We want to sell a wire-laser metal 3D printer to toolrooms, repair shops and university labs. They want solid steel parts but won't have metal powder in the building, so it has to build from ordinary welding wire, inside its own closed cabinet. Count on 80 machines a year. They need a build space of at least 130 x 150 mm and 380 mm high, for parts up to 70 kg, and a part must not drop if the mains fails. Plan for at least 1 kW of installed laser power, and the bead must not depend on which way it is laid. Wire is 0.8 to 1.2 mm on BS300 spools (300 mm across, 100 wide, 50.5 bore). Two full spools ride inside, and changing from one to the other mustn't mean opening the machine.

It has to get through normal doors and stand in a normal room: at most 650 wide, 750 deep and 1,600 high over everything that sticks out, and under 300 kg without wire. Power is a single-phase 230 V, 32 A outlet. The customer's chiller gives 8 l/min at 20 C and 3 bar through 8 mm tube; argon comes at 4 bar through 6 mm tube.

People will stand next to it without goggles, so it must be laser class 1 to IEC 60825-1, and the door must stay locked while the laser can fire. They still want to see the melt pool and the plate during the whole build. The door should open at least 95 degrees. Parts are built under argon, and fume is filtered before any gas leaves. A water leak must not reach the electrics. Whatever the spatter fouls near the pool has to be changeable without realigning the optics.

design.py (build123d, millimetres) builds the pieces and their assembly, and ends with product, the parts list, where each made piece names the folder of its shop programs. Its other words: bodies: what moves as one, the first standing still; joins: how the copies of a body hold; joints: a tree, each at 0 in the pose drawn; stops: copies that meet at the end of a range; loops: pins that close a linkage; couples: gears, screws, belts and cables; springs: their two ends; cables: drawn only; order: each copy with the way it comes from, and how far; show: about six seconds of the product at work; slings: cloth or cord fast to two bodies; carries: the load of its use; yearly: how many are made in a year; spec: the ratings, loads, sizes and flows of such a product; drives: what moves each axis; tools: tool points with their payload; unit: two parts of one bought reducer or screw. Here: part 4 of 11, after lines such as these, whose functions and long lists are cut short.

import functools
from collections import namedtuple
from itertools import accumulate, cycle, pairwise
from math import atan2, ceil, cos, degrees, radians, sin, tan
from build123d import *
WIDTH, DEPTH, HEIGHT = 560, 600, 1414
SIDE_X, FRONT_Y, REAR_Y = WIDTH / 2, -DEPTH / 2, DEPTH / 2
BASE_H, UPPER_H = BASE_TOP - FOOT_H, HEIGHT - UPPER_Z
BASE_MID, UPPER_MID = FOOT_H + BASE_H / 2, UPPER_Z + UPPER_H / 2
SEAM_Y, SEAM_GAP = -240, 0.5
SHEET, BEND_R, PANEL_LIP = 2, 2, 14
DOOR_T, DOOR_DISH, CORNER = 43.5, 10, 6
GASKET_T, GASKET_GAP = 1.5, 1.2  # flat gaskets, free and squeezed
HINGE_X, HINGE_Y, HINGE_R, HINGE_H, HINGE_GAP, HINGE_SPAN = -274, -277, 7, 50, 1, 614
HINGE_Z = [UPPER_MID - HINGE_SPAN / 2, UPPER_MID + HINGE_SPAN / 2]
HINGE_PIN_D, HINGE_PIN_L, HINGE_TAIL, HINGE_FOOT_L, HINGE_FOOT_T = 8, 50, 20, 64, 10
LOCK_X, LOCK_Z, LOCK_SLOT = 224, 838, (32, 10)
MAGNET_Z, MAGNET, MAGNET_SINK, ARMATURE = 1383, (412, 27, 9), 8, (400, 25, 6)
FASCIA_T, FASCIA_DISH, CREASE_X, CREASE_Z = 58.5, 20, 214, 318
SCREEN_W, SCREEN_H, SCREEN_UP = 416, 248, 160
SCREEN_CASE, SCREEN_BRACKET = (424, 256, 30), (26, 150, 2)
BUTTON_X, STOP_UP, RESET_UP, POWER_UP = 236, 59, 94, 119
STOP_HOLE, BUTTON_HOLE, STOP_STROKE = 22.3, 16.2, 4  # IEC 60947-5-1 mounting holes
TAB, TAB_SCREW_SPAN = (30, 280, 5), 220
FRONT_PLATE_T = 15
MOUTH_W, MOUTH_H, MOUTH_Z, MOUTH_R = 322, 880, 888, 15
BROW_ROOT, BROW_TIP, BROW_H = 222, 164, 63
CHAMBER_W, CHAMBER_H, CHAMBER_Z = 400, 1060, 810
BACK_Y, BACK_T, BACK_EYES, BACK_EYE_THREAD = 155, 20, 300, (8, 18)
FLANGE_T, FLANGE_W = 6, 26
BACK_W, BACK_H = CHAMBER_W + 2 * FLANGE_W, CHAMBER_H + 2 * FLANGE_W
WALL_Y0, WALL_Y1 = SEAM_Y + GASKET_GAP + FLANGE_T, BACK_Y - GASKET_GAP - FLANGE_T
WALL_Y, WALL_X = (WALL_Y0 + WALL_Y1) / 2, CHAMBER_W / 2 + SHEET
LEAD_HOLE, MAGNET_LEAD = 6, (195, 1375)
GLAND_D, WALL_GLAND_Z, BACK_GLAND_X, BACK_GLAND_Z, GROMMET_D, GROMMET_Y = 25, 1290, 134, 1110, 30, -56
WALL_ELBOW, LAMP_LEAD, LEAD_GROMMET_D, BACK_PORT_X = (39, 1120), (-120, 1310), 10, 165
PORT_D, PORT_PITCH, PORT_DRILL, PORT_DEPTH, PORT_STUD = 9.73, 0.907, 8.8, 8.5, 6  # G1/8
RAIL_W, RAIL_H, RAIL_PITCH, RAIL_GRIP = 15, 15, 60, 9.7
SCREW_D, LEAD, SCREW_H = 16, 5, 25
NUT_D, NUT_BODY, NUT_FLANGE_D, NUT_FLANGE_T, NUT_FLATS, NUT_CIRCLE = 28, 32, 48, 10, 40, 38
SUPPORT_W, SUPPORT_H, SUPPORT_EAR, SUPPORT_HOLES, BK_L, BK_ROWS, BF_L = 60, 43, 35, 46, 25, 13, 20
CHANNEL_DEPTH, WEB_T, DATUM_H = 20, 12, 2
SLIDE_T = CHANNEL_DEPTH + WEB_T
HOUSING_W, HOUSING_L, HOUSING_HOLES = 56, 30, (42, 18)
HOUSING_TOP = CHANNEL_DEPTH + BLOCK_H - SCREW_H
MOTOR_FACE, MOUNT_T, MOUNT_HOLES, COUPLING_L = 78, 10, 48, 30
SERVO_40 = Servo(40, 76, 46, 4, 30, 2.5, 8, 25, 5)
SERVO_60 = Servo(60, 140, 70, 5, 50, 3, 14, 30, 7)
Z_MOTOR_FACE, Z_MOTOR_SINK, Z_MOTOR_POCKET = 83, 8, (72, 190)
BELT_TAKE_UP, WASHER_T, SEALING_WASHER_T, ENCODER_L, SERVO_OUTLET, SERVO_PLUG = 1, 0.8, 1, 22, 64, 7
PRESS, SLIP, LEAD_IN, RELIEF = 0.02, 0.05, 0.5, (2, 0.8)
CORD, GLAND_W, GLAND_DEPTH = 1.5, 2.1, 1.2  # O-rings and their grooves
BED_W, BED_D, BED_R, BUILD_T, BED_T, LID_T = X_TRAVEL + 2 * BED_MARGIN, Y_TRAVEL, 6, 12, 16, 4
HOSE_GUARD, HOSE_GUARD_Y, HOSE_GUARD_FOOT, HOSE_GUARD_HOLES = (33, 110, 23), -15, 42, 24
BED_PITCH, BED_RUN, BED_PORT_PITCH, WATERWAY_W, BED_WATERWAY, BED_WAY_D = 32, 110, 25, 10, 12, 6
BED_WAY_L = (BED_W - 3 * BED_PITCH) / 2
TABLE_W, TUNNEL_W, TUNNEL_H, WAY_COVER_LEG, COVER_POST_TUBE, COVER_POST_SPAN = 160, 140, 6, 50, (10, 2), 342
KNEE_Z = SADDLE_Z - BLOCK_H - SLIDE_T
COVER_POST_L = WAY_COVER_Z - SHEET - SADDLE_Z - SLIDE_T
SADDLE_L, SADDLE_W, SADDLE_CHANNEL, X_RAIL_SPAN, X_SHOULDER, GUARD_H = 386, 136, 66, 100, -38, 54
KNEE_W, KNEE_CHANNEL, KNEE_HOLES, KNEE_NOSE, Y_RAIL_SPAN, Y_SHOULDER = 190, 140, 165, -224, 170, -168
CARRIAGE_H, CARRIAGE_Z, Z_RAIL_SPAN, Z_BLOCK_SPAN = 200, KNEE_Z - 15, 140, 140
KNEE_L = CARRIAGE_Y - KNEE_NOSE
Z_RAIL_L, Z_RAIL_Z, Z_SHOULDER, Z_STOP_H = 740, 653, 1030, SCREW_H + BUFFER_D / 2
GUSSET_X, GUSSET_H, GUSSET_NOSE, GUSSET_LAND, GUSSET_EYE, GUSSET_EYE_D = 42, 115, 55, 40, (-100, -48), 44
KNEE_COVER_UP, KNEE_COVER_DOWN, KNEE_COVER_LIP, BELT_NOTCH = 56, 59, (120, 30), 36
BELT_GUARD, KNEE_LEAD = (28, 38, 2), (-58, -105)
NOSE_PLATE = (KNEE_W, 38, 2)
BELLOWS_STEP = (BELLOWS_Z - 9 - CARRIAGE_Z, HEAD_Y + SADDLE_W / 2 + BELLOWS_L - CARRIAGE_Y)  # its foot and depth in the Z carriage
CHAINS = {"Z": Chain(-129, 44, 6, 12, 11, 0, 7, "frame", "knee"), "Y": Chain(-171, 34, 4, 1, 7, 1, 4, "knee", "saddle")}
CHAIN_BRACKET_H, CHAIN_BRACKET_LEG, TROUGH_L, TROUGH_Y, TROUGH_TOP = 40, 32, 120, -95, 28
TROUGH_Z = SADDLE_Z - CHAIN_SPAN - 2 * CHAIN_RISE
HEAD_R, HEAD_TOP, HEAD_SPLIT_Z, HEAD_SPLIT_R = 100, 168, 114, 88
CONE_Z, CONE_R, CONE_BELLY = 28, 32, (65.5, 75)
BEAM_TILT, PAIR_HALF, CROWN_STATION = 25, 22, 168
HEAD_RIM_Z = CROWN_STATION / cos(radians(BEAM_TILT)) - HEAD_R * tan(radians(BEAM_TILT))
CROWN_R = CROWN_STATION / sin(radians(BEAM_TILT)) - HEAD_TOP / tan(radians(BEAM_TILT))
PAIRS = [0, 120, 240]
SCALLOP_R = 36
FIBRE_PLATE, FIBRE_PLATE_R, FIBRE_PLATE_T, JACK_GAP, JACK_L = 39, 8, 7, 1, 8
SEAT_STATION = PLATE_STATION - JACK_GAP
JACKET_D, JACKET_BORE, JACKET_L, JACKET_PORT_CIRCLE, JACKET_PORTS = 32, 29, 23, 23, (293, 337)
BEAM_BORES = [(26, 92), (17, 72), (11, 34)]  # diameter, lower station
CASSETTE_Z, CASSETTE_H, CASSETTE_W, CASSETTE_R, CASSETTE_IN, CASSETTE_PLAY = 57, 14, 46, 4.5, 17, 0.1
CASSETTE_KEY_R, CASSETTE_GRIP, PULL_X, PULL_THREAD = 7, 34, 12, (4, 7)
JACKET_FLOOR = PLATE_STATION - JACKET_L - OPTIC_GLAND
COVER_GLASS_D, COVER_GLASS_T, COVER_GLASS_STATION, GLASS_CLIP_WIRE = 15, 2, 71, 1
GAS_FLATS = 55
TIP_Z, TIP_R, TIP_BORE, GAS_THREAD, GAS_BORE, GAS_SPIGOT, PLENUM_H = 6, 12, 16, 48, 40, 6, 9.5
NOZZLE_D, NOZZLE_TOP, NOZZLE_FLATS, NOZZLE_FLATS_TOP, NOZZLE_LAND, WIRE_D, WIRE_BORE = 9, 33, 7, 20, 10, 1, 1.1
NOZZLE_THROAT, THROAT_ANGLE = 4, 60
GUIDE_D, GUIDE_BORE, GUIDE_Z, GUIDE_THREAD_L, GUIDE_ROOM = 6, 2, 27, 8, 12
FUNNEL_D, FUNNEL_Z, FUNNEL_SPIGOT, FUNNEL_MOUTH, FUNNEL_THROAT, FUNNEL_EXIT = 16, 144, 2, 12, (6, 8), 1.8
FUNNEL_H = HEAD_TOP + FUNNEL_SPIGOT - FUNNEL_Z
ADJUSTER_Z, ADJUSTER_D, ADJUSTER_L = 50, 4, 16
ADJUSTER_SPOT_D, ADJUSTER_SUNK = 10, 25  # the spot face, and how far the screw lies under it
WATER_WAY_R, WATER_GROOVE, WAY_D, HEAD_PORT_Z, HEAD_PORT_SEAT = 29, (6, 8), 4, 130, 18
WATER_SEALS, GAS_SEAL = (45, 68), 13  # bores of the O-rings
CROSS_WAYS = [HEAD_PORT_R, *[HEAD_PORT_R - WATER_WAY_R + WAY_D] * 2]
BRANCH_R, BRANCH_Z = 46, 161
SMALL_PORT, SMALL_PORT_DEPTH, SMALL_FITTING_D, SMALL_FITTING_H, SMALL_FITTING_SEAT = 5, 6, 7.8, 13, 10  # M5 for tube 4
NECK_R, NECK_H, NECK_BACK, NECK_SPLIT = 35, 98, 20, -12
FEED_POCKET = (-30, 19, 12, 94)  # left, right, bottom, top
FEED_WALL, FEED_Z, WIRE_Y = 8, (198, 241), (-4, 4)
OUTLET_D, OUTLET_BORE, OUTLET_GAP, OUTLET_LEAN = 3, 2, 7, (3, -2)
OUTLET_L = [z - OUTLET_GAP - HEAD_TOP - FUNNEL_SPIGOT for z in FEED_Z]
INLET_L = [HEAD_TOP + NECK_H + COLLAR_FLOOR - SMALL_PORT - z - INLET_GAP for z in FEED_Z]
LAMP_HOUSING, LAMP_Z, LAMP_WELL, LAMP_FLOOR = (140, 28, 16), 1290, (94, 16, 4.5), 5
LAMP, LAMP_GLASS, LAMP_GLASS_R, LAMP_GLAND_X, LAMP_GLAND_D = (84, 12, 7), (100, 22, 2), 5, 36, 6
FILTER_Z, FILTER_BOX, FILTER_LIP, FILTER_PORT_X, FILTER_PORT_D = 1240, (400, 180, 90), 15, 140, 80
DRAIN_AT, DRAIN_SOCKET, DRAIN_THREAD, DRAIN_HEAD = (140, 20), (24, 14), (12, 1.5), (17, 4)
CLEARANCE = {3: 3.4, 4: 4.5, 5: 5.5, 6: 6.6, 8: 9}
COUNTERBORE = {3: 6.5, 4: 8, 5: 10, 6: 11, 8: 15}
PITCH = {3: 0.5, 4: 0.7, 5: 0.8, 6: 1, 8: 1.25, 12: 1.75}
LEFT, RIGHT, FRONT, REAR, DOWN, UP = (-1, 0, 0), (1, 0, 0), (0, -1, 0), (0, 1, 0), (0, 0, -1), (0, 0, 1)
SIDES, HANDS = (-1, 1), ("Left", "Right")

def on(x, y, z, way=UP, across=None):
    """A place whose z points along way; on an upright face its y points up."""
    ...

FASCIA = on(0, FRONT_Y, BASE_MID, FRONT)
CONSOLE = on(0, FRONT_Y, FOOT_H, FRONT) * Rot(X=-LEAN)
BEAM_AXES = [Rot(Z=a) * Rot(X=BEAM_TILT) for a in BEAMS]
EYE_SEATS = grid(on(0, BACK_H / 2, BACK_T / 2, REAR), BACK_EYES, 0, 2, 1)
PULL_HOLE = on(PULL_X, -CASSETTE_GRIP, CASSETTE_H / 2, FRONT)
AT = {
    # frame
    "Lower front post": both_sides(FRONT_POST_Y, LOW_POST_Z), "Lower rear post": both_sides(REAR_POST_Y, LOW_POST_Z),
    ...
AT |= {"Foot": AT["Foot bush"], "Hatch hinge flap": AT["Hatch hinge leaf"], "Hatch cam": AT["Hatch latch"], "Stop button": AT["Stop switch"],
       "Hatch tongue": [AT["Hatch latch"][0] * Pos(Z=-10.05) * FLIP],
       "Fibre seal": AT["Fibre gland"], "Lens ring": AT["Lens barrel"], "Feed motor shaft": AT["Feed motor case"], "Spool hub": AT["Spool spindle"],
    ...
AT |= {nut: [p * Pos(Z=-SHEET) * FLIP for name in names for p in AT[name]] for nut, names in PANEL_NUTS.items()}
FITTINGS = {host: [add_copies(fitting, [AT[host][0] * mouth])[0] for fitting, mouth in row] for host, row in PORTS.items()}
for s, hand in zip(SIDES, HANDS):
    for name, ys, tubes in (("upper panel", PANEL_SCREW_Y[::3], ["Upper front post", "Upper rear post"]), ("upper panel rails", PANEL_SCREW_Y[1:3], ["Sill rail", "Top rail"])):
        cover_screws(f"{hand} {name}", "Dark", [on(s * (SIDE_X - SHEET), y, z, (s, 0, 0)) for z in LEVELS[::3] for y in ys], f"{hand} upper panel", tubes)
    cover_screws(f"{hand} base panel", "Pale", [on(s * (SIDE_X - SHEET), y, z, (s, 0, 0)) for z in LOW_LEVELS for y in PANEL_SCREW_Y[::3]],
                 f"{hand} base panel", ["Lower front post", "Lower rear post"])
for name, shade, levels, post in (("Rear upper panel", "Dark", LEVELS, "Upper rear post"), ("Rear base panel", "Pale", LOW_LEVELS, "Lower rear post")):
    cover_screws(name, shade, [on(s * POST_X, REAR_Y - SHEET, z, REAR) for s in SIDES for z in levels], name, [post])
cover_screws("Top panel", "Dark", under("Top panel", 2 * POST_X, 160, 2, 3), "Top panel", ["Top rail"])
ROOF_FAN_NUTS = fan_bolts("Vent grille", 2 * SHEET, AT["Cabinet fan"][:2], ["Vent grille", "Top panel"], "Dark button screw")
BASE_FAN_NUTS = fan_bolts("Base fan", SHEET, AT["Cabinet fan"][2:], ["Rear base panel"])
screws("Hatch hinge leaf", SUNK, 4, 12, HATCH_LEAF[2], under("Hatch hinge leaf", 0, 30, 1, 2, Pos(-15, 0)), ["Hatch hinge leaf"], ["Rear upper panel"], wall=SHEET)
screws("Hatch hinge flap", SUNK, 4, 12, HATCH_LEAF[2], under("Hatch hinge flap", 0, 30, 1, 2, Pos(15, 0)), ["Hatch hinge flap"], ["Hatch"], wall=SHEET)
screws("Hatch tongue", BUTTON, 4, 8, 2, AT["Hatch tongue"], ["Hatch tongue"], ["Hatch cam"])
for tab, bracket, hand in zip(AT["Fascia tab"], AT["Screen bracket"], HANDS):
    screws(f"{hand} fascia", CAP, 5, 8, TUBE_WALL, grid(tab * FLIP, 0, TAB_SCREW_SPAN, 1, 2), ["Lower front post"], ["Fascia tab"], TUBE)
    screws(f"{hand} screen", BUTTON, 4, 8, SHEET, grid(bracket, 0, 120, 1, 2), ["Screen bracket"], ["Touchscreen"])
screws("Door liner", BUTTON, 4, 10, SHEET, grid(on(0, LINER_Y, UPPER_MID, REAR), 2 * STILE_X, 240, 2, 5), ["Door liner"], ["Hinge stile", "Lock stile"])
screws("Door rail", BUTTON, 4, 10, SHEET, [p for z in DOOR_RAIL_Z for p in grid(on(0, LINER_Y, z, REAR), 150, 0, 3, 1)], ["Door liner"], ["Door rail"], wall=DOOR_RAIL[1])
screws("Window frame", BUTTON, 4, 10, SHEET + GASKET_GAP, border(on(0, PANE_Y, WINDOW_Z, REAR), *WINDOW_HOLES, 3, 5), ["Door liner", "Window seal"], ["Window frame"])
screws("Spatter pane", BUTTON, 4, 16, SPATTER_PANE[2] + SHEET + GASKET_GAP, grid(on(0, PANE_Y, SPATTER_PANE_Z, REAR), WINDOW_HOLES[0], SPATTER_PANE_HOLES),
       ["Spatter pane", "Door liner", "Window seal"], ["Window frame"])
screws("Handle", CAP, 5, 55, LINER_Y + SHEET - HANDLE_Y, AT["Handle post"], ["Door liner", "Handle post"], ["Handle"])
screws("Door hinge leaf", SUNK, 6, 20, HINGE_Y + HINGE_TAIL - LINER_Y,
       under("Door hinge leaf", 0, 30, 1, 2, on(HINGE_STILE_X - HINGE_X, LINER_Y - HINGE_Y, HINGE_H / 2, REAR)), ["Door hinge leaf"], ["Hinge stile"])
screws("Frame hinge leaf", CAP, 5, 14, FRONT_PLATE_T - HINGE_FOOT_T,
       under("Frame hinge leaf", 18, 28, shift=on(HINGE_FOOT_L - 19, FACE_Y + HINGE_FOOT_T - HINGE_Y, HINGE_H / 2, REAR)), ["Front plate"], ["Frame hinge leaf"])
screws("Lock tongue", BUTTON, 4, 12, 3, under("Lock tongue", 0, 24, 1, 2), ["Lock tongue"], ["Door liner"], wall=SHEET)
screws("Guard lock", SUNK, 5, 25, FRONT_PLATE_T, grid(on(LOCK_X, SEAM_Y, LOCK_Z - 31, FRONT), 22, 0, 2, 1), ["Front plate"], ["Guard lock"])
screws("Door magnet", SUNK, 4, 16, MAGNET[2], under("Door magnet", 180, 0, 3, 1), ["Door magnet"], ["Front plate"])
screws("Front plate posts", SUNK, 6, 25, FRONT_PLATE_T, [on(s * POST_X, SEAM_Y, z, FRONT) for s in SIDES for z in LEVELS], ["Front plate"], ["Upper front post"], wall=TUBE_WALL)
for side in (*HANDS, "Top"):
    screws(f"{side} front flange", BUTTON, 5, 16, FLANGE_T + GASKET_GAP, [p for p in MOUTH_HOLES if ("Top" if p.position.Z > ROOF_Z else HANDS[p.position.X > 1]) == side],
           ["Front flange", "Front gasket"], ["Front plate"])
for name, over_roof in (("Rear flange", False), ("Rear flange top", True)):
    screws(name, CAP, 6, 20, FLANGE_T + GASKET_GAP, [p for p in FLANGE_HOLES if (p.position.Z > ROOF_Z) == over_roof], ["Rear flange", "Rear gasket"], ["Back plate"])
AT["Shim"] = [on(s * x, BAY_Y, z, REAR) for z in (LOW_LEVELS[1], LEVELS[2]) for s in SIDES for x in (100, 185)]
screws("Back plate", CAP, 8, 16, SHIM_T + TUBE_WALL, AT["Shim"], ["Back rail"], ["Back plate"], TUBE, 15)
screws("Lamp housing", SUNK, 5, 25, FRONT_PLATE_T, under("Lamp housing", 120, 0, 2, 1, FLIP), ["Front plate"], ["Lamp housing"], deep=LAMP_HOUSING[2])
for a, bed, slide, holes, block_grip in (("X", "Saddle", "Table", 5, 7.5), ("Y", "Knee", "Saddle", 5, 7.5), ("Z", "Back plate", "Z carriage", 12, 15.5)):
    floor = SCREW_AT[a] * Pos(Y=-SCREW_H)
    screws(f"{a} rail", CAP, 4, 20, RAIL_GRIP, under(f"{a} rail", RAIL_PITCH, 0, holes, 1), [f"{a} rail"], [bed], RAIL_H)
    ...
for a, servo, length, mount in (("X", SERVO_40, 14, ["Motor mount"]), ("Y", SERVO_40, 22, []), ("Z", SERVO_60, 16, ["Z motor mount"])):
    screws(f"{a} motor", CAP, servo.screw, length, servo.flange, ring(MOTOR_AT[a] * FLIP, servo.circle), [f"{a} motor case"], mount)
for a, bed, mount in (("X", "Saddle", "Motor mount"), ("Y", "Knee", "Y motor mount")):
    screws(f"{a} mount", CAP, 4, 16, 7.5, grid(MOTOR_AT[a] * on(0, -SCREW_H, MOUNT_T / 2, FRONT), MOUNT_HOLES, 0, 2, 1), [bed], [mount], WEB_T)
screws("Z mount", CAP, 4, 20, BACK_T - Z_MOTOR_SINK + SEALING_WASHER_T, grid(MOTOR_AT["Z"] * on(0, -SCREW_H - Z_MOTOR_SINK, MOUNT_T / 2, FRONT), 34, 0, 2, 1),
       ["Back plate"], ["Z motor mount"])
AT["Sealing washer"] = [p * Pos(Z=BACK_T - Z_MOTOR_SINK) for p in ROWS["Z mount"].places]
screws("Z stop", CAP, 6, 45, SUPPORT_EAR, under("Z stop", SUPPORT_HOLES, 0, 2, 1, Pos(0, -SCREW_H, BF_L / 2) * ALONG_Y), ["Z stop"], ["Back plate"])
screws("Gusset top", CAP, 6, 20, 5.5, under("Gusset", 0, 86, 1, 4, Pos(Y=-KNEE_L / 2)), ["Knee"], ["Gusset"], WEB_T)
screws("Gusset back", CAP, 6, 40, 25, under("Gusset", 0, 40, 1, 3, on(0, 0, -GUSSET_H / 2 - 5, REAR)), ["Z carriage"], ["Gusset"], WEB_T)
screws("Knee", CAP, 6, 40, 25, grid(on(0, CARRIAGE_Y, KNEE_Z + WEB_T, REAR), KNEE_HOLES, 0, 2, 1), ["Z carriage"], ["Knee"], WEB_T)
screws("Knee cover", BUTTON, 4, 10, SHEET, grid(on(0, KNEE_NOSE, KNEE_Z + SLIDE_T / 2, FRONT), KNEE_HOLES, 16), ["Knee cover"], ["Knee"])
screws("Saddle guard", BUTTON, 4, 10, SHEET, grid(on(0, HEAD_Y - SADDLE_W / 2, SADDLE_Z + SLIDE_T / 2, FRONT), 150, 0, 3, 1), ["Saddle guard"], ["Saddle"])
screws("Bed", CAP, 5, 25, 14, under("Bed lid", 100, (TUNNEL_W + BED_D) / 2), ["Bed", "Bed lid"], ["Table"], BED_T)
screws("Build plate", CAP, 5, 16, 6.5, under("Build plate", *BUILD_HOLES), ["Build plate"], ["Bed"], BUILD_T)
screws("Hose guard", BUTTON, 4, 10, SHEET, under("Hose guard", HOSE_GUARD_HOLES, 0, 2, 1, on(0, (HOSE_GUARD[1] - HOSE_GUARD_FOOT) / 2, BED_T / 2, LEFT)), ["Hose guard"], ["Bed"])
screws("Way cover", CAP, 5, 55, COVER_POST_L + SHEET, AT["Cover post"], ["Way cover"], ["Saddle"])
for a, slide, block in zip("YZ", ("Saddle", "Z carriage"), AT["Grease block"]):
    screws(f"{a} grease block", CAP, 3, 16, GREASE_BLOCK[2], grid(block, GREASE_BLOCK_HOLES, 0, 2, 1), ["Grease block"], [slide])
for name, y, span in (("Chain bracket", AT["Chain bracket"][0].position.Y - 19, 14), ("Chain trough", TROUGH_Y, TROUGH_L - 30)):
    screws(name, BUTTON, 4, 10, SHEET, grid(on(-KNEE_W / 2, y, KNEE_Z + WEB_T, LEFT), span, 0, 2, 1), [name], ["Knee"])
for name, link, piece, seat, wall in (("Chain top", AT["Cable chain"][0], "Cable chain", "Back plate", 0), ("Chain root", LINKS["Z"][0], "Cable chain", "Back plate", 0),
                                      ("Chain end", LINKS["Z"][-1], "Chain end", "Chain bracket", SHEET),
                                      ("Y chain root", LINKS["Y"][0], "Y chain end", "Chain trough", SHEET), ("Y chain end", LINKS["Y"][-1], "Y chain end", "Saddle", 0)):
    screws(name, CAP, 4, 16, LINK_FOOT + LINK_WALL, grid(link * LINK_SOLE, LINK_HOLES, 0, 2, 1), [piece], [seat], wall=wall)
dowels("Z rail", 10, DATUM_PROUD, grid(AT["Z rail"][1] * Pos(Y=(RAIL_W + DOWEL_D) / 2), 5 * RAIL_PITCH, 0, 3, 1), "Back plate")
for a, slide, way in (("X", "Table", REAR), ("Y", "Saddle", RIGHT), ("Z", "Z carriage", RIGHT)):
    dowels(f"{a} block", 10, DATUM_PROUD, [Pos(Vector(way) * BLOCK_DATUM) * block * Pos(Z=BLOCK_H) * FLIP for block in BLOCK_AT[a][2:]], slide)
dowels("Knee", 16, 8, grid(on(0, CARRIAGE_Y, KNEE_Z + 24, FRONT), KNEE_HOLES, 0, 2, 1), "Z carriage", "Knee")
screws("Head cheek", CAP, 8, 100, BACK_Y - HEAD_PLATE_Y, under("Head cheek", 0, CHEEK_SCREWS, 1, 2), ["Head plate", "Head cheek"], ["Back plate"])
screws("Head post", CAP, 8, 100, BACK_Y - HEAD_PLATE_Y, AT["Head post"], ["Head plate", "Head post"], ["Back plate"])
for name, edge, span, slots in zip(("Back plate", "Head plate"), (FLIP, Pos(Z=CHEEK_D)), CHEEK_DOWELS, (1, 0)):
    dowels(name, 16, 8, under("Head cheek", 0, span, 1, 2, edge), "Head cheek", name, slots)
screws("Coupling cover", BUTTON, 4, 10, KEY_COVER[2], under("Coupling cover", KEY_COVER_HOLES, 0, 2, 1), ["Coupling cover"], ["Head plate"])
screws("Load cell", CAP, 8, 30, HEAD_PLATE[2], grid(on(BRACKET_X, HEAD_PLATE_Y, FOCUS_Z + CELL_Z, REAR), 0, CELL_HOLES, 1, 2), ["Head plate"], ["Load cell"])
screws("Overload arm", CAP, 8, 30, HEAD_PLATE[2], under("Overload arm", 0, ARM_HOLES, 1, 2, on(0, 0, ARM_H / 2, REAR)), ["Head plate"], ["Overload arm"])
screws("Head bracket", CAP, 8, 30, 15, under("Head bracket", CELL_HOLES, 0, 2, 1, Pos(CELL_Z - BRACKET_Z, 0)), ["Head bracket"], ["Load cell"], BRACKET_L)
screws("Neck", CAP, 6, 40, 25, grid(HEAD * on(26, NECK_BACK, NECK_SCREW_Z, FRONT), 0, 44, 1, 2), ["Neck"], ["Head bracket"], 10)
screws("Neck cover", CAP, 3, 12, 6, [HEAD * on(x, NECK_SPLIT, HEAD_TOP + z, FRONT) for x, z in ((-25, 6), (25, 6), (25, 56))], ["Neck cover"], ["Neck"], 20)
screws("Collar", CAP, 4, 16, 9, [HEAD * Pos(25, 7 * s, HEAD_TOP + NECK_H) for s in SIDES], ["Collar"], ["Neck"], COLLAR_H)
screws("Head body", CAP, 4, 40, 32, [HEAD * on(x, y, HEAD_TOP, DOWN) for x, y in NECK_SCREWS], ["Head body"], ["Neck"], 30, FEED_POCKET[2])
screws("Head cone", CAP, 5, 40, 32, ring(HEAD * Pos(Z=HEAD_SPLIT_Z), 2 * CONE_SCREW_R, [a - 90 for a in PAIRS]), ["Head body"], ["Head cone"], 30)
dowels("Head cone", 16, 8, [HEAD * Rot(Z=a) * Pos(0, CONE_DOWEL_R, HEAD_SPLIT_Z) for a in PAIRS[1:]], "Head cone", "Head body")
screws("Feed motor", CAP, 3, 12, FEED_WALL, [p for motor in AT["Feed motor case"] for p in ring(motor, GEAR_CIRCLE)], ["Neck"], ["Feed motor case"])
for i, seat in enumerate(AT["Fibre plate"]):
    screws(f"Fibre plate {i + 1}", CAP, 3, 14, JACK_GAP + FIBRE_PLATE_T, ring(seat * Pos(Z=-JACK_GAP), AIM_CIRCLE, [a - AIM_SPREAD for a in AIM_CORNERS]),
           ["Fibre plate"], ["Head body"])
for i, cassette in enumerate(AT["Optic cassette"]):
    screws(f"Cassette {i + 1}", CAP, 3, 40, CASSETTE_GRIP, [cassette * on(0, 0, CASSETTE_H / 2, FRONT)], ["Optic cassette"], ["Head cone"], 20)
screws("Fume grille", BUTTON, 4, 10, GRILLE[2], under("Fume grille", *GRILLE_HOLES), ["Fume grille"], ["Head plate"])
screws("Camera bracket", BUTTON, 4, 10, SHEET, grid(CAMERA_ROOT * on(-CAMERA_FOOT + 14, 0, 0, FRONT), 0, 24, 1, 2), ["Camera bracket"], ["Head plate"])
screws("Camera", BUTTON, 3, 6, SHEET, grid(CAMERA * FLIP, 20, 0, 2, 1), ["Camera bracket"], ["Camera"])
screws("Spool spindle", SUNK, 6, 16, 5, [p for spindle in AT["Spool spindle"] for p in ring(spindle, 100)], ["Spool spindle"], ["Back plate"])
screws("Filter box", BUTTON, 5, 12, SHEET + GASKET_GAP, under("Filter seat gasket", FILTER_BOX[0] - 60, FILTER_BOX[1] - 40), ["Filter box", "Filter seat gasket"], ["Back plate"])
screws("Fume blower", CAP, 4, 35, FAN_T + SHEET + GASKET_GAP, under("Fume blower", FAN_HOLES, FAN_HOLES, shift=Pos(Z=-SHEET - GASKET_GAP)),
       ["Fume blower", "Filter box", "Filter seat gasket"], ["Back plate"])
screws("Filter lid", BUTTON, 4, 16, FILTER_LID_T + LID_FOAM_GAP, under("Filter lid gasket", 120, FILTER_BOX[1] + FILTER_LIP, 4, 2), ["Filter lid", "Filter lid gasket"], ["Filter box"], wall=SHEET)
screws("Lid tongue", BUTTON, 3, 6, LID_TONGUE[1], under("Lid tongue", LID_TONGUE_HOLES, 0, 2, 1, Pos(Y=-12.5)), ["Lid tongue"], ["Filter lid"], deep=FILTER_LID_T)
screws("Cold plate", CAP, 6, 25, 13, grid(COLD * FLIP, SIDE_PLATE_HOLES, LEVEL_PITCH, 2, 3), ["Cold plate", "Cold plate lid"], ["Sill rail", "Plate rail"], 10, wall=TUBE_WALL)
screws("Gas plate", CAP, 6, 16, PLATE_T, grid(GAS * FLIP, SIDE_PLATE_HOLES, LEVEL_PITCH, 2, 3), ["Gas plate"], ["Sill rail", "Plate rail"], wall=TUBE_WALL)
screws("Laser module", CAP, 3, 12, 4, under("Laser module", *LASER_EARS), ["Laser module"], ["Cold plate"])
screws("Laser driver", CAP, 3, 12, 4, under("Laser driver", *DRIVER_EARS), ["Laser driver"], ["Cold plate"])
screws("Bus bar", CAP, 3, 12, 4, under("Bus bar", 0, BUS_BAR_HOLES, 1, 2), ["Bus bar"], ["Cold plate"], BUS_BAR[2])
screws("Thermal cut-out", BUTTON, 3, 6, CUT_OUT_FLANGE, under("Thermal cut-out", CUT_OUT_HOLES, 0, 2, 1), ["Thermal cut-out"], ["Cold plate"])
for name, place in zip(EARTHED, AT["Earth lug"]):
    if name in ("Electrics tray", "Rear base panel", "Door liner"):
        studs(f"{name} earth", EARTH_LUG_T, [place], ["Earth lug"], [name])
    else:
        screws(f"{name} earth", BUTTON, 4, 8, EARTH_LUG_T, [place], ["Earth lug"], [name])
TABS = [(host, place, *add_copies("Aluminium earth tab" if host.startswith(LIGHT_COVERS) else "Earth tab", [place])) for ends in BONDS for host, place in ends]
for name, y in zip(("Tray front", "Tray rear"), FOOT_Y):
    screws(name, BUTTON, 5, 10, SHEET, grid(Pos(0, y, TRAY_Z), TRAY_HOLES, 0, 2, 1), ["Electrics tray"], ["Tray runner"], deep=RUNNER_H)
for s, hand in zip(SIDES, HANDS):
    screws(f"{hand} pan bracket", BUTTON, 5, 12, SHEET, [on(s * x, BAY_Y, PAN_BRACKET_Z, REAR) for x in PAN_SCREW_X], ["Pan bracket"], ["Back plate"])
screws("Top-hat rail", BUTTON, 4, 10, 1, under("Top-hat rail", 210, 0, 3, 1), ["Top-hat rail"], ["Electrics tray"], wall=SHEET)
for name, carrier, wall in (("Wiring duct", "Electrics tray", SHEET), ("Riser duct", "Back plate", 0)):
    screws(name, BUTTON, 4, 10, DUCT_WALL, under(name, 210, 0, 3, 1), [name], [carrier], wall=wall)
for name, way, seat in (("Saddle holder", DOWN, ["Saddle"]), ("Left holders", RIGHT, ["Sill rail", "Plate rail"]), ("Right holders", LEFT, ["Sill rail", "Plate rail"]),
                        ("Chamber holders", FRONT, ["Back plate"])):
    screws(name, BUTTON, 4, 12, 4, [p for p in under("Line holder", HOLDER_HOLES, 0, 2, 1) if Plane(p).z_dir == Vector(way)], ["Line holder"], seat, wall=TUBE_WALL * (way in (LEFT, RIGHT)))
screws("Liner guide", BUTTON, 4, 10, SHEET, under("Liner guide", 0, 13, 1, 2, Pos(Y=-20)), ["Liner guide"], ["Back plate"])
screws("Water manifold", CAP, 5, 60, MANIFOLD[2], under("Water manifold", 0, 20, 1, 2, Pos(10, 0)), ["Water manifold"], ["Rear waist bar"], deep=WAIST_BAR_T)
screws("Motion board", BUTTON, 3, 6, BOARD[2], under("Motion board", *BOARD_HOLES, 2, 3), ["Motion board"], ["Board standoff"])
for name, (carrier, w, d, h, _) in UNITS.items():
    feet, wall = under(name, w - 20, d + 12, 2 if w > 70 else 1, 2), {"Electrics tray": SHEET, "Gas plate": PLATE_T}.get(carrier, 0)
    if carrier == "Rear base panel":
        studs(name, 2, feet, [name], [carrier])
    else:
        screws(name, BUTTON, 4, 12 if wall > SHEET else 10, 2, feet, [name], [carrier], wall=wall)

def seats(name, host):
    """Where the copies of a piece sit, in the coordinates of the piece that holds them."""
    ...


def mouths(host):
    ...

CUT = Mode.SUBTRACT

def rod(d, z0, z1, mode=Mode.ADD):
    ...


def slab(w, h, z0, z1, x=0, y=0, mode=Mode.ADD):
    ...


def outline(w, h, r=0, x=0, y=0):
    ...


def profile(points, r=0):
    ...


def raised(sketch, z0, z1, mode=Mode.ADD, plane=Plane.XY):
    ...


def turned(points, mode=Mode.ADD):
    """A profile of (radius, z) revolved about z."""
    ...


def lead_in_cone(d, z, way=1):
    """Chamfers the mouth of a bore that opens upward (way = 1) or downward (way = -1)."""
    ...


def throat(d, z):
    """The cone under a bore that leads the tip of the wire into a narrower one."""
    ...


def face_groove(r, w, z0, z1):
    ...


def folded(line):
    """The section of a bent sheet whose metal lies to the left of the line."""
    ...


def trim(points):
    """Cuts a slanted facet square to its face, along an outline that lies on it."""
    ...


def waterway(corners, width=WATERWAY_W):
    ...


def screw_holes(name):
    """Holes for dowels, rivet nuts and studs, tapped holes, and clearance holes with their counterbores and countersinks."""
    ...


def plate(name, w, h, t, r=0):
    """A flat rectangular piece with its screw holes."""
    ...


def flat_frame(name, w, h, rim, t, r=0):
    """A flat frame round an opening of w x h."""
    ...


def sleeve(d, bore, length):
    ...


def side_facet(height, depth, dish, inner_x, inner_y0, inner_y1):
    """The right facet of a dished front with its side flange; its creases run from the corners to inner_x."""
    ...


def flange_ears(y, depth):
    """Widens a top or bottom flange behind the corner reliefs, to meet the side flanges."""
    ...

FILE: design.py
def make_fascia():
    top, crease, edge = BASE_H / 2, CREASE_Z - BASE_MID, SIDE_X - CORNER

    def spot(x, y, rim):
        return x, y, -FASCIA_DISH * (rim - y) / (rim - crease)

    with BuildPart() as piece:
        extrude(Plane.YZ * folded([(top, -FASCIA_T), (top, 0), (crease, -FASCIA_DISH), (-top, 0), (-top, -FASCIA_T)]), edge, both=True)
        for v in SIDES:
            rim, start, past = v * top, v * (top - CORNER), crease - v * SEAM_GAP
            for s in SIDES:
                trim([spot(s * SIDE_X, start, rim), spot(s * edge, start, rim), spot(s * CREASE_X, crease, rim),
                      spot(s * CREASE_X, past, rim), spot(s * SIDE_X, past, rim)])
            flange_ears(v * (top - SHEET / 2), FASCIA_T)
        with Locations(FASCIA.inverse() * CONSOLE):
            slab(SCREEN_W, SCREEN_H, -2 * SHEET, SHEET, y=SCREEN_UP, mode=CUT)
            for up, d in ((STOP_UP, STOP_HOLE), (RESET_UP, BUTTON_HOLE), (POWER_UP, BUTTON_HOLE)):
                with Locations((BUTTON_X, up)):
                    Hole(d / 2, 2 * SHEET)
    return piece.part


def make_right_fascia_cheek():
    with BuildPart() as piece:
        side_facet(BASE_H, FASCIA_T, FASCIA_DISH, CREASE_X, CREASE_Z - BASE_MID - 0.1, CREASE_Z - BASE_MID)
    return piece.part


def make_left_fascia_cheek():
    return mirror(make_right_fascia_cheek(), Plane.YZ)


def make_fascia_tab():
    return plate("Fascia tab", *TAB)


def make_screen_bracket():
    return plate("Screen bracket", *SCREEN_BRACKET)


# ================================================================ chamber
def front_pockets():
    """Shape and depth of the seats of the magnet and of the two hinges."""
    hinges = [outline(HINGE_FOOT_L + 20.4, HINGE_H + 0.4, 5, HINGE_X + HINGE_FOOT_L / 2 - 10, z - (HINGE_GAP + HINGE_H) / 2 - UPPER_MID) for z in HINGE_Z]
    return [(outline(MAGNET[0] + 2, MAGNET[1] + 2, 5, y=MAGNET_Z - UPPER_MID), MAGNET_SINK), *((seat, HINGE_FOOT_T) for seat in hinges)]


def make_front_plate():
    """Its brow hangs into the opening and hides the lamp."""
    low, high = MOUTH_Z - MOUTH_H / 2 - UPPER_MID, MOUTH_Z + MOUTH_H / 2 - UPPER_MID
    half = [(MOUTH_W / 2, low), (MOUTH_W / 2, high), (BROW_ROOT / 2, high), (BROW_TIP / 2, high - BROW_H)]
    with BuildPart() as piece:
        extrude(outline(WIDTH, UPPER_H), FRONT_PLATE_T)
        raised(profile(half + [(-x, y) for x, y in half[::-1]], MOUTH_R), 0, FRONT_PLATE_T, CUT)
        raised(outline(*LOCK_SLOT, 3.5, LOCK_X, LOCK_Z - UPPER_MID), 0, FRONT_PLATE_T, CUT)
        for seat, depth in front_pockets():
            raised(seat, FRONT_PLATE_T - depth, FRONT_PLATE_T, CUT)
        with Locations((MAGNET_LEAD[0], MAGNET_LEAD[1] - UPPER_MID)):
            Hole(LEAD_HOLE / 2)
        screw_holes("Front plate")
    return piece.part


def lamp_rebate():
    return outline(LAMP_GLASS[0] + 0.4, LAMP_GLASS[1] + 0.4, LAMP_GLASS_R)


def make_lamp_housing():
    """Leads the heat of the lamp into the front plate; its glass keeps off the spatter."""
    with BuildPart() as piece:
        extrude(outline(*LAMP_HOUSING[:2], 3), LAMP_HOUSING[2])
        raised(outline(*LAMP_WELL), LAMP_FLOOR, LAMP_HOUSING[2], CUT)
        raised(lamp_rebate(), LAMP_HOUSING[2] - LAMP_GLASS[2], LAMP_HOUSING[2], CUT)
        with Locations(*seats("Lamp gland", "Lamp housing")):
            Hole(LAMP_GLAND_D / 2, LAMP_HOUSING[1] / 2)
        screw_holes("Lamp housing")
    return piece.part


def make_front_flange():
    """Below the opening it closes the well into which the knee sinks."""
    with BuildPart() as piece:
        extrude(outline(2 * WALL_X, CHAMBER_H + SHEET + FLANGE_W, 2, y=(FLANGE_W - SHEET) / 2), FLANGE_T)
        extrude(outline(MOUTH_W + 8, MOUTH_H + 8, MOUTH_R, y=MOUTH_Z - CHAMBER_Z), FLANGE_T, mode=CUT)
        screw_holes("Front flange")
    return piece.part


def make_front_gasket():
    return flat_frame("Front gasket", MOUTH_W + 24, MOUTH_H + 24, FLANGE_W, GASKET_T)


def make_rear_flange():
    return flat_frame("Rear flange", CHAMBER_W - 4, CHAMBER_H - 4, FLANGE_W + 2, FLANGE_T)


def make_rear_gasket():
    return flat_frame("Rear gasket", CHAMBER_W, CHAMBER_H, FLANGE_W, GASKET_T)


def chamber_wall(s, holes):
    """The left wall is folded with the roof, the right one with the floor."""
    top = CHAMBER_H / 2 + SHEET
    with BuildPart() as piece:
        extrude(Plane.XZ * folded([(-s * WALL_X, -s * top), (s * WALL_X, -s * top), (s * WALL_X, s * (top - SHEET))]), (WALL_Y1 - WALL_Y0) / 2, both=True)
        for d, places in holes.items():
            with Locations(*places):
                Hole(d / 2, SHEET)
    return piece.part


def make_left_chamber_wall():
    return chamber_wall(-1, {GLAND_D + 0.5: seats("Fibre gland", "Left chamber wall"), GROMMET_D: seats("Roof grommet", "Left chamber wall")})


def make_right_chamber_wall():
    return chamber_wall(1, {BUTTON_HOLE: seats("Wall elbow", "Right chamber wall")[:1], LEAD_GROMMET_D: seats("Lead grommet", "Right chamber wall")[1:],
                            DRAIN_THREAD[0] + 0.5: seats("Drain plug", "Right chamber wall")})


def make_drain_socket():
    """Welded under the floor of the well, over the drip pan; its plug is turned from inside the chamber."""
    return sleeve(DRAIN_SOCKET[0], DRAIN_THREAD[0], DRAIN_SOCKET[1])


def z_motor_pocket():
    return outline(*Z_MOTOR_POCKET, 8, y=Z_SHOULDER + Z_MOTOR_FACE - MOUNT_T - 8 + Z_MOTOR_POCKET[1] / 2 - CHAMBER_Z)


def make_back_plate():
    """Carries the Z axis and the head, and passes their water into the chamber and out; its top edge takes two eye bolts."""
    with BuildPart() as piece:
        extrude(outline(BACK_W, BACK_H), BACK_T)
        raised(z_motor_pocket(), BACK_T - Z_MOTOR_SINK, BACK_T, CUT)
        for x, z, d in ((FILTER_PORT_X, FILTER_Z, FILTER_PORT_D), (BACK_GLAND_X, BACK_GLAND_Z, GLAND_D)):
            with Locations((0, z - CHAMBER_Z)), GridLocations(2 * x, 0, 2, 1):
                Hole(d / 2)
        with Locations(*mouths("Back plate")):
            rod(PORT_D, -PORT_DEPTH, 0, CUT)
            rod(PORT_DRILL, -BACK_T, 0, CUT)
        with Locations(*EYE_SEATS):
            rod(BACK_EYE_THREAD[0], -BACK_EYE_THREAD[1], 0, CUT)
        screw_holes("Back plate")
    return piece.part


# ================================================================ axes
def channel(width, channel_w, rail_span=None):
    """The section of a slide: the screw lies in the channel, and the master rail bears on a datum ridge."""
    w, c = width / 2, channel_w / 2
    ridge = [(c, SLIDE_T)]
    if rail_span:
        edge = (rail_span - RAIL_W) / 2
        ridge = [(edge, SLIDE_T), (edge, SLIDE_T + DATUM_H), (c, SLIDE_T + DATUM_H)]
    return profile([(-w, 0), (w, 0), (w, SLIDE_T), *ridge, (c, WEB_T), (-c, WEB_T), (-c, SLIDE_T), (-w, SLIDE_T)])


def make_z_carriage():
    """The rear bellows folds into the step of its face, which also clears the nipples of the Y blocks."""
    foot, depth = BELLOWS_STEP
    with BuildPart() as piece:
        extrude(Plane.XZ * channel(KNEE_W, SADDLE_CHANNEL), CARRIAGE_H / 2, both=True)
        slab(KNEE_W, CARRIAGE_H, 0, depth, y=foot + CARRIAGE_H / 2, mode=CUT)
        screw_holes("Z carriage")
    return piece.part


def belt_notch():
    return outline(BELT_NOTCH, 2 * (Y_SHOULDER - BK_L - MOUNT_T - KNEE_NOSE), 4.5, y=-KNEE_L / 2)

def knee_lead():
    """Where the lead of the Y switch leaves the knee."""
    return AT["Knee"][0].inverse() * on(*KNEE_LEAD, KNEE_Z, DOWN)


def make_knee():
    with BuildPart() as piece:
        extrude(Plane.XZ * channel(KNEE_W, KNEE_CHANNEL, Y_RAIL_SPAN), KNEE_L / 2, both=True)
        extrude(belt_notch(), WEB_T, mode=CUT)
        with Locations(knee_lead()):
            Hole(LEAD_HOLE / 2)
        screw_holes("Knee")
    return piece.part


def make_gusset():
    """The cable of the Y motor passes through its eye."""
    side = [(0, 0), (-KNEE_L, 0), (-KNEE_L, -GUSSET_NOSE), (GUSSET_LAND - KNEE_L, -GUSSET_NOSE), (-GUSSET_LAND, -GUSSET_H), (0, -GUSSET_H)]
    with BuildPart() as piece:
        extrude(Plane.YZ * profile(side), WEB_T / 2, both=True)
        with Locations(on(0, *GUSSET_EYE, RIGHT)):
            Hole(GUSSET_EYE_D / 2)
        screw_holes("Gusset")
    return piece.part


def make_knee_cover():
    """With its two guards, the gussets and the motor mount it shuts in the belt; its upper lip lies between the Y blocks."""
    lip_w, lip = KNEE_COVER_LIP
    with BuildPart() as piece:
        extrude(Plane.YZ * folded([(lip, KNEE_COVER_UP), (0, KNEE_COVER_UP), (0, -KNEE_COVER_DOWN), (GUSSET_LAND, -KNEE_COVER_DOWN)]), KNEE_W / 2, both=True)
        with GridLocations(KNEE_W, 0, 2, 1):
            slab(KNEE_W - lip_w, 2 * lip, KNEE_COVER_UP - 2 * SHEET - BEND_R, KNEE_COVER_UP, mode=CUT)
        screw_holes("Knee cover")
    return piece.part


def make_belt_guard():
    return plate("Belt guard", *BELT_GUARD)


def make_saddle():
    with BuildPart() as piece:
        extrude(Plane.YZ * channel(SADDLE_W, SADDLE_CHANNEL, X_RAIL_SPAN), SADDLE_L / 2, both=True)
        screw_holes("Saddle")
    return piece.part


def make_saddle_guard():
    return plate("Saddle guard", SADDLE_L, GUARD_H, SHEET, 3)


def make_way_cover():
    """Keeps spatter off the X axis. It is screwed from above to four posts, and lifts off once the bed is off."""
    end = SADDLE_L / 2 + SEAM_GAP + SHEET
    with BuildPart() as piece:
        extrude(Plane.XZ * folded([(end, -WAY_COVER_LEG), (end, 0), (-end, 0), (-end, -WAY_COVER_LEG)]), SADDLE_W / 2, both=True)
        screw_holes("Way cover")
    return piece.part


def make_cover_post():
    return pipe(*COVER_POST_TUBE, COVER_POST_L)


def make_nose_plate():
    """Holds the far end of the front bellows."""
    return plate("Nose plate", *NOSE_PLATE, 1)


def make_table():
    """The bed stands on its two lands; the way cover runs through the tunnel between them."""
    with BuildPart() as piece:
        extrude(outline(TABLE_W, BED_D), WEB_T + TUNNEL_H)
        raised(outline(TABLE_W, TUNNEL_W), WEB_T, WEB_T + TUNNEL_H, CUT)
        screw_holes("Table")
    return piece.part


def bed_way():
    """Four passes, with both ends at the front left."""
    x, near, far = BED_PITCH / 2, BED_PORT_PITCH - BED_RUN / 2, BED_RUN / 2
    return [(-3 * x, -far), (3 * x, -far), (3 * x, far), (x, far), (x, near), (-x, near), (-x, far), (-3 * x, far), (-3 * x, near)]


def make_bed():
    """Water winds through it under the build plate."""
    with BuildPart() as piece:
        extrude(outline(BED_W, BED_D, BED_R), BED_T)
        extrude(waterway(bed_way()), BED_WATERWAY, mode=CUT)
        with Locations(*mouths("Bed")):
            rod(PORT_D, -PORT_DEPTH, 0, CUT)
            rod(BED_WAY_D, -BED_WAY_L, 0, CUT)
        screw_holes("Bed")
    return piece.part


def make_bed_lid():
    return plate("Bed lid", BED_W, BED_D, LID_T, BED_R)


def make_build_plate():
    return plate("Build plate", BED_W, BED_D, BUILD_T, BED_R)


def make_hose_guard():
    """A roof over the two elbows of the bed, against spatter and stray beams."""
    w, length, h = HOSE_GUARD
    with BuildPart() as piece:
        extrude(Plane.XZ * folded([(0, 0), (0, h), (-w, h)]), length / 2, both=True)
        slab(2 * (SHEET + BEND_R + 1), length, 0, h, y=-HOSE_GUARD_FOOT, mode=CUT)
        screw_holes("Hose guard")
    return piece.part


def make_nut_housing():
    with BuildPart() as piece:
        extrude(outline(HOUSING_W, HOUSING_TOP + NUT_FLATS / 2, y=(HOUSING_TOP - NUT_FLATS / 2) / 2), HOUSING_L)
        Hole(NUT_D / 2)
        lead_in_cone(NUT_D, HOUSING_L)
        screw_holes("Nut housing")
    return piece.part


def mount_outline(servo, width, foot):
    top = servo.size / 2 + 1
    return outline(width, foot + top, y=(top - foot) / 2)


def motor_mount(name, servo, width, foot):
    with BuildPart() as piece:
        extrude(mount_outline(servo, width, foot), MOUNT_T)
        Hole(servo.spigot / 2)
        lead_in_cone(servo.spigot, 0, -1)
        screw_holes(name)
    return piece.part


def make_motor_mount():
    return motor_mount("Motor mount", SERVO_40, SUPPORT_W, SCREW_H)


def make_y_motor_mount():
    """The motor slides in its slots to tension the belt."""
    with BuildPart() as piece:
        with BuildSketch():
            Rectangle(SUPPORT_W, 2 * SCREW_H)
            SlotCenterToCenter(2 * BELT_TAKE_UP, SERVO_40.spigot + 0.2, rotation=90, mode=CUT)
            with PolarLocations(SERVO_40.circle / 2, 4, 45, rotate=False):
                SlotCenterToCenter(2 * BELT_TAKE_UP, CLEARANCE[SERVO_40.screw], rotation=90, mode=CUT)
        extrude(amount=MOUNT_T)
        screw_holes("Y motor mount")
    return piece.part


def make_z_motor_mount():
    return motor_mount("Z motor mount", SERVO_60, SERVO_60.size + 8, SCREW_H + Z_MOTOR_SINK)


def pedestal(name, length, bore, height=SUPPORT_H):
    with BuildPart() as piece:
        extrude(outline(SUPPORT_W, SUPPORT_EAR, y=SUPPORT_EAR / 2 - SCREW_H), length)
        extrude(outline(SUPPORT_HOLES - 12, height, y=height / 2 - SCREW_H), length)
        Hole(bore / 2)
        screw_holes(name)
    return piece.part


def make_z_stop():
    """No higher than its buffer, so that the bed passes it at the rear end of Y."""
    return pedestal("Z stop", BF_L, SCREW_D + 2, Z_STOP_H)


def chain_reach(a):
    """From the side of the knee to the far side of a chain."""
    return CHAINS[a].x + (KNEE_W - CHAINS[a].width) / 2


def make_chain_bracket():
    with BuildPart() as piece:
        extrude(folded([(0, -CHAIN_BRACKET_LEG), (0, 0), (chain_reach("Z"), 0)]), CHAIN_BRACKET_H / 2, both=True)
        screw_holes("Chain bracket")
    return piece.part


def make_chain_trough():
    """Hangs from the knee, under the lower run of the Y chain."""
    with BuildPart() as piece:
        extrude(Plane.XZ * folded([(chain_reach("Y"), -SHEET), (0, -SHEET), (0, KNEE_Z + TROUGH_TOP - TROUGH_Z)]), TROUGH_L / 2, both=True)
        screw_holes("Chain trough")
    return piece.part


# ================================================================ head
def scallops():
    with PolarLocations(HEAD_R, len(PAIRS), 90):
        rod(2 * SCALLOP_R, 0, HEAD_TOP, CUT)


def cone_section():
    with BuildSketch() as section:
        with BuildLine():
            Polyline((HEAD_SPLIT_R, HEAD_SPLIT_Z), (0, HEAD_SPLIT_Z), (0, CONE_Z), (CONE_R, CONE_Z))
            ThreePointArc((CONE_R, CONE_Z), CONE_BELLY, (HEAD_SPLIT_R, HEAD_SPLIT_Z))
        make_face()
    return Plane.XZ * section.sketch


def cassette_section(play=0.0):
    """Seen along the way in which the cassette slides, with the origin under its inner end. Its lower corners are rounder, so it goes in one way up only."""
    with BuildSketch() as section:
        add(outline(CASSETTE_W - play, CASSETTE_H - play, y=CASSETTE_H / 2))
        fillet(section.vertices().group_by(Axis.Y)[0], CASSETTE_KEY_R)
        fillet(section.vertices().group_by(Axis.Y)[-1], CASSETTE_R)
    return Plane.XZ * section.sketch


def plate_pocket():
    return outline(FIBRE_PLATE + 1, FIBRE_PLATE + 1, FIBRE_PLATE_R + 0.5)


def make_head_body():
    """Six pockets, square to the beams, in three pairs. Argon enters at the rear scallop, water at the other two, whose branches serve the jackets.
    An O-ring under each jacket keeps fume from the lenses, and gives as the barrel is aimed."""
    with BuildPart() as piece:
        turned([(0, HEAD_SPLIT_Z), (HEAD_SPLIT_R, HEAD_SPLIT_Z), (HEAD_R, HEAD_RIM_Z - 1), (HEAD_R, HEAD_RIM_Z), (CROWN_R, HEAD_TOP), (0, HEAD_TOP)])
        scallops()
        for beam in BEAM_AXES:
            raised(plate_pocket(), SEAT_STATION, CROWN_STATION + 1, CUT, Plane(beam))
        with Locations(*BEAM_AXES):
            rod(JACKET_D + 1, JACKET_FLOOR, SEAT_STATION, CUT)
            rod(*BEAM_BORES[0], SEAT_STATION, CUT)
        rod(GUIDE_ROOM, HEAD_SPLIT_Z, FUNNEL_Z - GUIDE_THREAD_L, CUT)
        rod(GUIDE_D, HEAD_SPLIT_Z, FUNNEL_Z, CUT)
        rod(FUNNEL_D, FUNNEL_Z, HEAD_TOP, CUT)
        for seat, depth in zip(mouths("Head body"), CROSS_WAYS):
            with Locations(seat):
                rod(HEAD_PORT_SEAT, 0, 4, CUT)
                rod(PORT_D, -PORT_DEPTH, 0, CUT)
                rod(WAY_D + 1, -depth, 0, CUT)
        with Locations(*(Rot(Z=a) * Pos(0, WATER_WAY_R) for a in PAIRS[1:])):
            rod(WAY_D, HEAD_SPLIT_Z, HEAD_PORT_Z, CUT)
        with Locations(*seats("Branch fitting", "Head body")):
            rod(SMALL_FITTING_SEAT, 0, HEAD_TOP - BRANCH_Z, CUT)
            rod(SMALL_PORT, -SMALL_PORT_DEPTH, 0, CUT)
            rod(SMALL_PORT - PITCH[SMALL_PORT], HEAD_PORT_Z - BRANCH_Z, 0, CUT)
        screw_holes("Head body")
    return piece.part


def make_head_cone():
    """Water rings its top between two O-rings; argon falls round the guide tube to the plenum over the gas ring."""
    with BuildPart() as piece:
        revolve(cone_section(), Axis.Z)
        scallops()
        with Locations(*BEAM_AXES):
            for d, station in BEAM_BORES:
                rod(d, station, SEAT_STATION, CUT)
        for seat in seats("Optic cassette", "Head cone"):
            extrude(seat * cassette_section(), HEAD_R, mode=CUT)
        rod(GAS_THREAD, CONE_Z, CONE_Z + PLENUM_H, CUT)
        rod(GUIDE_ROOM, CONE_Z, HEAD_SPLIT_Z, CUT)
        rod(GAS_SEAL + 2 * CORD, HEAD_SPLIT_Z - GLAND_DEPTH, HEAD_SPLIT_Z, CUT)
        face_groove(WATER_WAY_R, WATER_GROOVE[0], HEAD_SPLIT_Z - WATER_GROOVE[1], HEAD_SPLIT_Z)
        for bore in WATER_SEALS:
            face_groove((bore + CORD) / 2, GLAND_W, HEAD_SPLIT_Z - GLAND_DEPTH, HEAD_SPLIT_Z)
        with Locations(*seats("Nozzle adjuster", "Head cone")):
            rod(ADJUSTER_D, -ADJUSTER_L, 0, CUT)
            rod(ADJUSTER_D + 2, 0, HEAD_R, CUT)
            rod(ADJUSTER_SPOT_D, ADJUSTER_SUNK, HEAD_R, CUT)
        screw_holes("Head cone")
    return piece.part


def make_optic_cassette():
    """A drawer with the two cover glasses of one pair of beams, each lying dry under a wire clip. A screw M4 in the hole beside its own draws it out."""
    home = Pos(0, CASSETTE_IN, -CASSETTE_Z)
    with BuildPart() as piece:
        revolve(home * cone_section(), Axis(home.position, UP))
        extrude(cassette_section(CASSETTE_PLAY), HEAD_R, mode=Mode.INTERSECT)
        with Locations(*(home * beam for beam in BEAM_AXES[:2])):
            rod(COVER_GLASS_D - 2, 0, SEAT_STATION, CUT)
            rod(COVER_GLASS_D, COVER_GLASS_STATION, SEAT_STATION, CUT)
        with Locations(PULL_HOLE):
            rod(COUNTERBORE[3], 0, HEAD_R, CUT)
            rod(PULL_THREAD[0], -PULL_THREAD[1], 0, CUT)
        screw_holes("Optic cassette")
    return piece.part


def make_gas_ring():
    """Its two flats take a spanner."""
    r, top = GAS_THREAD / 2, CONE_Z + GAS_SPIGOT
    with BuildPart() as piece:
        turned([(TIP_BORE / 2, TIP_Z), (TIP_R, TIP_Z), (CONE_R, CONE_Z - LEAD_IN), (CONE_R, CONE_Z), (r - RELIEF[1], CONE_Z), (r - RELIEF[1], CONE_Z + RELIEF[0]),
                (r, CONE_Z + RELIEF[0]), (r, top - RELIEF[1]), (r - RELIEF[1], top), (GAS_BORE / 2, top), (GAS_BORE / 2, CONE_Z), (TIP_BORE / 2, TIP_Z + LEAD_IN)])
        with GridLocations(0, GAS_FLATS + CONE_R, 1, 2):
            slab(2 * CONE_R, CONE_R, TIP_Z, top, mode=CUT)
    return piece.part


def make_wire_nozzle():
    """A wear part that screws on to the guide tube by its two flats. Each size of wire has its own, bored 0.1 over."""
    with BuildPart() as piece:
        turned([(0, TIP_Z), (1.5, TIP_Z), (NOZZLE_D / 2, TIP_Z + NOZZLE_LAND), (NOZZLE_D / 2, NOZZLE_TOP), (0, NOZZLE_TOP)])
        rod(WIRE_BORE, TIP_Z, NOZZLE_TOP, CUT)
        rod(NOZZLE_THROAT, TIP_Z + NOZZLE_LAND, NOZZLE_TOP, CUT)
        throat(NOZZLE_THROAT, TIP_Z + NOZZLE_LAND)
        rod(GUIDE_D, GUIDE_Z, NOZZLE_TOP, CUT)
        with GridLocations(0, NOZZLE_FLATS + NOZZLE_D, 1, 2):
            slab(NOZZLE_D, NOZZLE_D, TIP_Z, NOZZLE_FLATS_TOP, mode=CUT)
    return piece.part


def make_guide_tube():
    """Hangs from the head body by its upper thread, set with high-strength threadlocker; the three adjusters bend it to centre the nozzle."""
    with BuildPart() as piece:
        add(sleeve(GUIDE_D, GUIDE_BORE, FUNNEL_Z - GUIDE_Z))
        chamfer(piece.edges().filter_by(GeomType.CIRCLE).group_by(SortBy.RADIUS)[-1], LEAD_IN)
        lead_in_cone(GUIDE_BORE, FUNNEL_Z - GUIDE_Z)
    return piece.part


def make_wire_funnel():
    """Leads either wire into the guide tube; its top is the spigot of the neck."""
    bore, up = FUNNEL_THROAT
    with BuildPart() as piece:
        rod(FUNNEL_D - SLIP, 0, FUNNEL_H)
        chamfer(piece.edges().filter_by(GeomType.CIRCLE), LEAD_IN)
        turned([(0, up), (bore / 2, up), (bore / 2, up + 1), (FUNNEL_MOUTH / 2, FUNNEL_H), (0, FUNNEL_H)], CUT)
        throat(bore, up)
        Hole(FUNNEL_EXIT / 2)
    return piece.part


def wire_guide(length):
    """Leads the wire to its feed wheel, or keeps it from buckling below; there it leans toward the throat of the funnel, so that the wire takes no set."""
    with BuildPart() as piece:
        add(sleeve(OUTLET_D, OUTLET_BORE, length))
        lead_in_cone(OUTLET_BORE, length)
    return piece.part


def make_short_outlet_guide():
    return wire_guide(OUTLET_L[0])


def make_long_outlet_guide():
    return wire_guide(OUTLET_L[1])


def make_long_inlet_guide():
    return wire_guide(INLET_L[0])


def make_short_inlet_guide():
    return wire_guide(INLET_L[1])


def feed_pocket():
    left, right, bottom, top = FEED_POCKET
    return Plane.XZ.offset(FEED_WALL - NECK_BACK) * outline(right - left, top - bottom, 4.5, (left + right) / 2, (bottom + top) / 2)


def outlet_seats():
    return seats("Short outlet guide", "Neck") + seats("Long outlet guide", "Neck")
